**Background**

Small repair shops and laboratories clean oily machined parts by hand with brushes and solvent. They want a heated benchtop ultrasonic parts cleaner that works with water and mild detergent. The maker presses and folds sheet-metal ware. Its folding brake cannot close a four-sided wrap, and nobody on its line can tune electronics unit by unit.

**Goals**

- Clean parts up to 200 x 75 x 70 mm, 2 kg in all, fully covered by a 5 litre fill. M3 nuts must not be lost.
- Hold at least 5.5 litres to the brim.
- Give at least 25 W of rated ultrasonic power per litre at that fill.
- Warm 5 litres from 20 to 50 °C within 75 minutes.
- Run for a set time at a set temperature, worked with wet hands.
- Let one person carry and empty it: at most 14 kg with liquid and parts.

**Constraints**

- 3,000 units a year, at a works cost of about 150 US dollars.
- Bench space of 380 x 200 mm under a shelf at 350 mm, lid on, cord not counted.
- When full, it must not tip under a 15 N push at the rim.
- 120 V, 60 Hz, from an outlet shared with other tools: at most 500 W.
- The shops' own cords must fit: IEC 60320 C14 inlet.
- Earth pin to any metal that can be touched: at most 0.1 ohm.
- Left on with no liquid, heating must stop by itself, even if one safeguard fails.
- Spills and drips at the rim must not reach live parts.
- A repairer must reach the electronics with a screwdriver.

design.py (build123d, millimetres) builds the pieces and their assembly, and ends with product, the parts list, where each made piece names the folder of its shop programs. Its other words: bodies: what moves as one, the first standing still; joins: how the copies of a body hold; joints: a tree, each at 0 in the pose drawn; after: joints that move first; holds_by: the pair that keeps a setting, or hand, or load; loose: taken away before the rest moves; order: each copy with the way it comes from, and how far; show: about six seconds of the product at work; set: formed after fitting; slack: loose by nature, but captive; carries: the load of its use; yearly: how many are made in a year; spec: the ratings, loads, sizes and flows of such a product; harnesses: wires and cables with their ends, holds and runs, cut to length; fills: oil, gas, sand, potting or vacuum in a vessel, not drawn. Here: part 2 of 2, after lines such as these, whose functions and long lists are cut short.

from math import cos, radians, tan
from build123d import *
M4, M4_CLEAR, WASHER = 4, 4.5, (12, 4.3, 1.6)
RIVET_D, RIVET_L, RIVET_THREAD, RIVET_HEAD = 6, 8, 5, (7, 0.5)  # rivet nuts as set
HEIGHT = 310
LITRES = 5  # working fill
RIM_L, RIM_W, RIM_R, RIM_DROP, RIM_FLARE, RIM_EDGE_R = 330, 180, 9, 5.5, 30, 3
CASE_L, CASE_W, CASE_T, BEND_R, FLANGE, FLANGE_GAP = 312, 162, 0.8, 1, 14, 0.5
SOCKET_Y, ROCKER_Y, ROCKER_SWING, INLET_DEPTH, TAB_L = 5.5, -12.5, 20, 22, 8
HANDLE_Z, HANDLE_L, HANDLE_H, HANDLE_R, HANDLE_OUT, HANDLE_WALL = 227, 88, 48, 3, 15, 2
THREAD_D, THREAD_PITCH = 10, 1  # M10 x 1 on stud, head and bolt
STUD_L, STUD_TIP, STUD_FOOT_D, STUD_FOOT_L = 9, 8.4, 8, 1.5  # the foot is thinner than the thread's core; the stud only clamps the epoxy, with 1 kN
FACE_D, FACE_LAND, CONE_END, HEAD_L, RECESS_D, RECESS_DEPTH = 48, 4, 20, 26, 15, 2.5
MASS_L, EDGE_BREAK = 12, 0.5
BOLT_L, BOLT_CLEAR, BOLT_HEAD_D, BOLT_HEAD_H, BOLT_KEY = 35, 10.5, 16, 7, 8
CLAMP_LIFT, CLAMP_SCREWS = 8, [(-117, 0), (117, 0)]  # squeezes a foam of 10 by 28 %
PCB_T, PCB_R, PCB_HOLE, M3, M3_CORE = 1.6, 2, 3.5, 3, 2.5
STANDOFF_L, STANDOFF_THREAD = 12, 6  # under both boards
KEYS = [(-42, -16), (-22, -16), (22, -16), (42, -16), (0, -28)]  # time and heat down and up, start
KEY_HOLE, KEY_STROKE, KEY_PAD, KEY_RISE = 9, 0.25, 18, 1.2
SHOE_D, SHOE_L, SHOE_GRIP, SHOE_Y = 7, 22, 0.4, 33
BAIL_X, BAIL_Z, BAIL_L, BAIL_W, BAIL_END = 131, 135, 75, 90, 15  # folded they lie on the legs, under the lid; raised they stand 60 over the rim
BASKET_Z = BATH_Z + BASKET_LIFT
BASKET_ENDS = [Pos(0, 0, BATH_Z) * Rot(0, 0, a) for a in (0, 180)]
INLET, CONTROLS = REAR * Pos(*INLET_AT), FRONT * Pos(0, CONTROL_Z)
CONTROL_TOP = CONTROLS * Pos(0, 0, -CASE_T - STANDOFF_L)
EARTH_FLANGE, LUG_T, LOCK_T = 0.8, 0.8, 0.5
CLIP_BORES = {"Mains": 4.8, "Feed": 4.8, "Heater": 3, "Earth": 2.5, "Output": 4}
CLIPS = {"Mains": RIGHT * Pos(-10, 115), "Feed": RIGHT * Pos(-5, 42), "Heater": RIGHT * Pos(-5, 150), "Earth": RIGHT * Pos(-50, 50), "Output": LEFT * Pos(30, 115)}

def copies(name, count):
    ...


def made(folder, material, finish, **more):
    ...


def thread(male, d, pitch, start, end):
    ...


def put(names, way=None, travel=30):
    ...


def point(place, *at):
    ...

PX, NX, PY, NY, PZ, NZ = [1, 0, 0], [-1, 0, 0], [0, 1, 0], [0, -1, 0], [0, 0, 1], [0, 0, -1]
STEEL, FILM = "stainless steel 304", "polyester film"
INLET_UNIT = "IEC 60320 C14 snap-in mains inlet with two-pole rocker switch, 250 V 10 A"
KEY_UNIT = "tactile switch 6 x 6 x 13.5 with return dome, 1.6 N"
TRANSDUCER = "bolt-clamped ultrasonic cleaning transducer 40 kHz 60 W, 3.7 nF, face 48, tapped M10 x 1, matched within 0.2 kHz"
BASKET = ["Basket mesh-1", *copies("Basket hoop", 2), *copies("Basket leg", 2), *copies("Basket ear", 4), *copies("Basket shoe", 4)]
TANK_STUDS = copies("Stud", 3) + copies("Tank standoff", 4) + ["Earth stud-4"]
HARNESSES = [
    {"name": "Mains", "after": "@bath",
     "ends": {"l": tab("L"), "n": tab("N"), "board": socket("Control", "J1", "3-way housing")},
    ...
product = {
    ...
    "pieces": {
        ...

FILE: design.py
        "Basket shoe": made("basket_shoe", "silicone", "black rubber"),
        "Basket mesh": {"bought": "welded wire mesh tray 245 x 92 x 85, pitch 6, wire 1, no gap over 5 at edges and corners, stainless 304", "finish": "stainless steel", "material": STEEL, "grams": 180},
        "Stud": {"bought": "capacitor-discharge weld stud for transducers, M10 x 1, 9 long, foot 8 with ignition tip 0.8 x 0.8, A2", "finish": "stainless steel", "material": STEEL, "grams": 5,
                 "threads": [thread(True, THREAD_D, THREAD_PITCH, [0, 0, STUD_FOOT_L], [0, 0, STUD_L])]},
        "Transducer head": {"bought": TRANSDUCER, "finish": "aluminium", "material": "aluminium", "grams": 95,
                            "threads": [thread(False, THREAD_D, THREAD_PITCH, [0, 0, RECESS_DEPTH], [0, 0, HEAD_L])]},
        "Piezo rings": {"bought": TRANSDUCER, "finish": "#8a7a3c plastic", "material": "ceramic PZT", "grams": 74},
        "Electrode": {"bought": TRANSDUCER, "finish": "tin", "material": "brass", "grams": 3},
        "Back mass": {"bought": TRANSDUCER, "finish": "zinc steel", "material": "steel", "grams": 98},
        "Preload bolt": {"bought": TRANSDUCER, "finish": "blackened steel", "material": "steel", "grams": 30,
                         "threads": [thread(True, THREAD_D, THREAD_PITCH, [0, 0, -MASS_L], [0, 0, -BOLT_L])]},
        "Inlet": {"bought": INLET_UNIT, "finish": "black plastic", "material": "PA6 V0", "grams": 25},
        "Inlet pin": {"bought": INLET_UNIT, "finish": "nickel", "material": "brass", "grams": 1},
        "Inlet earth pin": {"bought": INLET_UNIT, "finish": "nickel", "material": "brass", "grams": 1},
        "Rocker": {"bought": INLET_UNIT, "finish": "#d8281c plastic", "material": "PC V0", "grams": 1},
        "Heater": {"bought": "self-adhesive etched-foil silicone heater 220 x 25 x 0.8, 120 V 100 W, with leads", "finish": "#b5482a plastic", "material": "silicone", "grams": 8},
        "Cushion": {"bought": "soft silicone foam strip 25 x 10, 220 long, 10 kPa, to 230 C", "finish": "grey rubber", "material": "silicone", "grams": 9},
        "Thermal fuse": {"bought": "one-shot thermal fuse 192 C, insulated case, 250 V 3 A, with leads", "finish": "white plastic", "grams": 0.6},
        "Thermal cutout": {"bought": "miniature thermal cut-out 150 C, normally closed, insulated case, 125 V 3 A, with leads", "finish": "white plastic", "grams": 0.6},
        "Thermistor": {"bought": "NTC thermistor 10 k surface temperature sensor, with leads", "finish": "black plastic", "grams": 2},
        "Transistor": {"bought": "MOSFET FDPF26N40, TO-220F insulated, 400 V 26 A", "finish": "black plastic", "grams": 2},
        "Display": {"bought": "LCD module 1602, 5 V, with LED backlight", "finish": "#8fb84a plastic", "grams": 30},
        "Key switch": {"bought": KEY_UNIT, "finish": "black plastic", "grams": 0.3},
        "Key plunger": {"bought": KEY_UNIT, "finish": "black plastic", "grams": 0.1},
        "Earth stud": {"bought": "weld stud ISO 13918 PT M4 x 10, A2", "finish": "stainless steel", "material": STEEL, "grams": 1,
                       "threads": [thread(True, M4, 0.7, [0, 0, EARTH_FLANGE], [0, 0, 10])]},
        **{f"{name} standoff": {"bought": f"tapped weld stud ISO 13918 IT M3, 5 x {length}, A2", "finish": "stainless steel", "material": STEEL, "grams": length / 8,
                                "threads": [thread(False, M3, 0.5, [0, 0, length], [0, 0, length - STANDOFF_THREAD])]}
           for name, length in (("Base", STANDOFF_L), ("Panel", STANDOFF_L), ("Tank", CLAMP_LIFT))},
        "Toothed washer": {"bought": "toothed lock washer DIN 6798 A 4.3, A2", "finish": "stainless steel", "material": STEEL, "grams": 0.2},
        **{f"{name} clip": {"bought": f"self-adhesive cable clip 16 x 16 for a bundle of {bore}", "finish": "white plastic", "material": "PA6", "grams": 0.7} for name, bore in CLIP_BORES.items()},
        "Earth nut": {"bought": "ISO4032 M4", "finish": "stainless steel"},
        **{f"{name} rivet nut": {"bought": "blind rivet nut M4, thin head, knurled, A2", "finish": "stainless steel", "material": STEEL, "grams": 1.2, "set": True,
                                 "threads": [thread(False, M4, 0.7, [0, 0, RIVET_L - RIVET_THREAD], [0, 0, RIVET_L])]} for name in ("Housing", "Base")},
        **{f"{name} washer": {"bought": "heavy washer DIN 7349 4.3 x 12 x 1.6, A2", "finish": "stainless steel", "material": STEEL, "grams": 1.2} for name in ("Base", "Foot")},
        "Display spacer": {"bought": "nylon spacer 2.7 x 4.5 x 2.5", "finish": "white plastic", "material": "PA6", "grams": 0.1},
        "Display nut": {"bought": "ISO4032 M2.5"},
        "Display screw": {"bought": "ISO7045 M2.5x8, thread lock"},
        "Handle screw": {"bought": "TAPPING 3.5x9.5", "finish": "stainless steel"},
        **{f"{name} screw": {"bought": f"ISO7045 M4x{length}, thread lock", "finish": "stainless steel"} for name, length in (("Base", 10), ("Foot", 12))},
        **{f"{name} screw": {"bought": "ISO7045 M3x6, thread lock"} for name in ("Generator", "Sink", "Control", "Clamp")},
        "Transistor screw": {"bought": "ISO7045 M3x8, thread lock"},
    },
    "bodies": {"frame": ["Housing-1"], "lid": ["Lid-1", "Lid grip-1"], "rocker": ["Rocker-1"],
               "basket": BASKET, "bail 1": ["Basket bail-1"], "bail 2": ["Basket bail-2"],
               **{f"key {k}": [f"Key plunger-{k}"] for k in range(1, 6)}},
    "joins": [
        *[[strip, wall, "weld"] for strip in copies("Seam strip", 2) for wall in ("Housing-1", "Housing end-1")], ["Lid grip-1", "Lid-1", "weld"],  # spot welds
        *[[name, hoop, "weld"] for name in ["Basket mesh-1"] + copies("Basket leg", 2) for hoop in copies("Basket hoop", 2)],  # resistance welds; each hoop's butt is welded too
        *[[name, f"Basket leg-{k // 2 + 1}", join] for piece, join in (("Basket ear", "weld"), ("Basket shoe", "press")) for k, name in enumerate(copies(piece, 4))],
        *[[name, "Tank-1", "weld"] for name in TANK_STUDS],  # stud welds
        *[[name, "Housing-1", "weld"] for name in copies("Panel standoff", 6) + copies("Earth stud", 3)],
        *[[name, "Base-1", "weld"] for name in copies("Base standoff", 6) + ["Earth stud-5"]],
        # Epoxy under the heads; primed sealant on both sides of the rim seal, which seals by its bond; glue lines have no thickness
        *[[name, "Tank-1", "glue"] for name in copies("Transducer head", 3) + copies("Heater", 2) + ["Thermistor-1", "Rim seal-1"]],
        *[[name, "Housing-1", "glue"] for name in ("Rim seal-1", "Overlay-1", "Rating label-1", "Barcode label-1")],
        *[[f"{name} clip-1", "Housing-1", "glue"] for name in CLIPS],
        ["Thermal cutout-1", "Heater-1", "glue"], ["Thermal fuse-1", "Heater-2", "glue"], *[[f"Cushion-{k}", f"Heater clamp-{k}", "glue"] for k in (1, 2)],
        *[[f"Handle back-{k}", f"Handle-{k}", "glue"] for k in (1, 2)],
        ["Rim seal-1", "Housing end-1", "glue"], ["Display window-1", "Overlay-1", "glue"], ["Insulating sheet-1", "Base-1", "glue"],
        ["Inlet-1", "Housing-1", "snap"],
        *[[name, "Housing-1" if k else "Housing end-1", "stake"] for k, name in enumerate(copies("Housing rivet nut", 6))],
        *[[name, "Base-1", "stake"] for name in copies("Base rivet nut", 4)],
        *[[name, "Generator board-1", "solder"] for name in copies("Transistor", 2)],
        *[[name, "Control board-1", "solder"] for name in copies("Key switch", 5) + ["Display-1"]],
    ],
    "joints": [
        {"name": "lid", "type": "slide", "on": "frame", "moves": "lid", "at": [0, 0, HEIGHT], "axis": PZ, "range": [0, 250], "loose": True},
        {"name": "basket", "type": "slide", "on": "frame", "moves": "basket", "at": [0, 0, BASKET_Z], "axis": PZ, "range": [0, 155], "loose": True, "after": {"lid": 250}},
        *[{"name": f"bail {k}", "type": "hinge", "on": "basket", "moves": f"bail {k}", "at": point(end, BAIL_X, 0, BAIL_Z), "axis": axis, "slack": True, "after": {"lid": 250}}
          for k, end, axis in zip((1, 2), BASKET_ENDS, (PY, NY))],
        {"name": "power", "type": "hinge", "on": "frame", "moves": "rocker", "at": point(INLET, 0, ROCKER_Y), "axis": PZ, "range": [0, ROCKER_SWING], "holds_by": ["Rocker-1", "Inlet-1"]},
        *[{"name": f"key {k}", "type": "slide", "on": "frame", "moves": f"key {k}", "at": point(CONTROL_TOP, *key), "axis": NY, "range": [0, KEY_STROKE]} for k, key in enumerate(KEYS, 1)],
    ],
    "order": [
        *[{"group": f"clamp {k}", "steps": [put(f"Heater clamp-{k}"), put(f"Cushion-{k}", PZ)]} for k in (1, 2)],
        {"group": "bath", "steps": [
            put("Tank-1"), put(TANK_STUDS, NZ),
            put(copies("Heater", 2), NZ), put(["Thermal cutout-1", "Thermal fuse-1"], NZ), put("@clamp 1", NZ, 60), put("@clamp 2", NZ, 60), put(copies("Clamp screw", 4), NZ),
            *[put([f"Transducer head-{k}", f"Piezo rings-{k}", f"Electrode-{2 * k - 1}", f"Electrode-{2 * k}", f"Back mass-{k}", f"Preload bolt-{k}"], NZ) for k in (1, 2, 3)],
            put("Thermistor-1", PY)]},
        {"group": "controls", "steps": [
            put("Control board-1"), put(copies("Key switch", 5) + copies("Key plunger", 5), PY), put(copies("Display spacer", 4), PY), put("Display-1", PY),
            put(copies("Display screw", 4), PY), put(copies("Display nut", 4), NY)]},
        {"group": "fascia", "steps": [put("Overlay-1"), put("Display window-1", NY)]},
        {"group": "generator", "steps": [
            put("Generator board-1"), put(copies("Heat sink", 2), PZ), put(copies("Sink screw", 4), NZ),
            put(copies("Transistor", 2), PZ, 50), put(copies("Transistor screw", 2), NY)]},
        {"group": "base", "steps": [
            put("Base-1"), put(copies("Base standoff", 6) + ["Earth stud-5"], PZ), put("Insulating sheet-1", PZ),
            *[put(copies(name, 4), NZ) for name in ("Base rivet nut", "Foot", "Foot washer", "Foot screw")],
            put("@generator", PZ), put(copies("Generator screw", 6), PZ, 50), put("Toothed washer-5", PZ), put("Earth nut-5", PZ)]},  # the nut comes off again for its lug as the base goes on
        {"group": "basket", "steps": [
            put(copies("Basket hoop", 2)), put("Basket mesh-1", NZ, 100), put("Basket leg-1", PX), put("Basket leg-2", NX), put(copies("Basket bail", 2), PZ),
            put(["Basket ear-1", "Basket ear-4"], NY), put(["Basket ear-2", "Basket ear-3"], PY),
            *[{"put": [f"Basket shoe-{k}" for k in pair], "path": [[0, y, 0], [0, 0, -20]]} for pair, y in (((1, 4), SHOE_Y), ((2, 3), -SHOE_Y))]]},
        {"group": "lid", "steps": [put("Lid-1"), put("Lid grip-1", PZ)]},
        put("Housing-1"), put(["Seam strip-1"] + copies("Earth stud", 3), PY), put(copies("Panel standoff", 6), NY), put("Seam strip-2", PX), put("Housing end-1", NX),
        put(copies("Housing rivet nut", 6), NZ), put("Handle-1", PX), put("Handle-2", NX),
        put(["Handle screw-1", "Handle screw-2", "Handle back-1"], NX), put(["Handle screw-3", "Handle screw-4", "Handle back-2"], PX),
        {"put": ["@controls"], "path": [[0, -40, 0], [0, 0, 250]]}, put(copies("Control screw", 6), NY), put("@fascia", PY),
        put(["Inlet-1", "Rocker-1", "Inlet earth pin-1"] + copies("Inlet pin", 2), NY, 40),
        *[put(f"{name} clip-1", PX if name == "Output" else NX) for name in CLIPS], put("Rim seal-1", PZ), put("@bath", PZ, 220),
        *[put(names, way) for name in ("Toothed washer", "Earth nut") for names, way in ((copies(name, 3), PY), (f"{name}-4", NZ))],
        put("@base", NZ, 60), put(copies("Base washer", 6), NZ), put(copies("Base screw", 6), NZ),
        put(["Rating label-1", "Barcode label-1"], NY),
        put("@basket", PZ, 160), put("@lid", PZ, 40),
    ],
    "harnesses": HARNESSES,
    "fills": [{"in": "Tank-1", "of": "water", "litres": LITRES}],
    "carries": [{"on": ["Basket mesh-1"], "newtons": 20}],
    "spec": {"size": [CASE_L + 2 * HANDLE_OUT, RIM_W, HEIGHT], "grams": 5100 + 1000 * LITRES, "volts": 120, "watts": 380, "hot": {"Heater-1": 105, "Heater-2": 105},  # filled, with the bath at its limit of 50 C
             "mates": [["Inlet-1", "IEC 60320 C14"]],
             "loads": [{"on": f"Handle-{k}", "newtons": 65, "way": PZ} for k in (1, 2)]},
    "show": [{"move": {"lid": 250}, "seconds": 0.8}, {"move": {"bail 1": 90, "bail 2": 90}, "seconds": 0.5}, {"move": {"basket": 150}, "seconds": 0.8},
             {"move": {"basket": 0}, "seconds": 0.8}, {"move": {"bail 1": 0, "bail 2": 0}, "seconds": 0.5}, {"move": {"lid": 0}, "seconds": 0.8},
             {"move": {"power": ROCKER_SWING}, "seconds": 0.5}, {"move": {"key 5": KEY_STROKE}, "seconds": 0.3}, {"move": {"key 5": 0}, "seconds": 0.2}, {"light": True, "seconds": 1}],
}
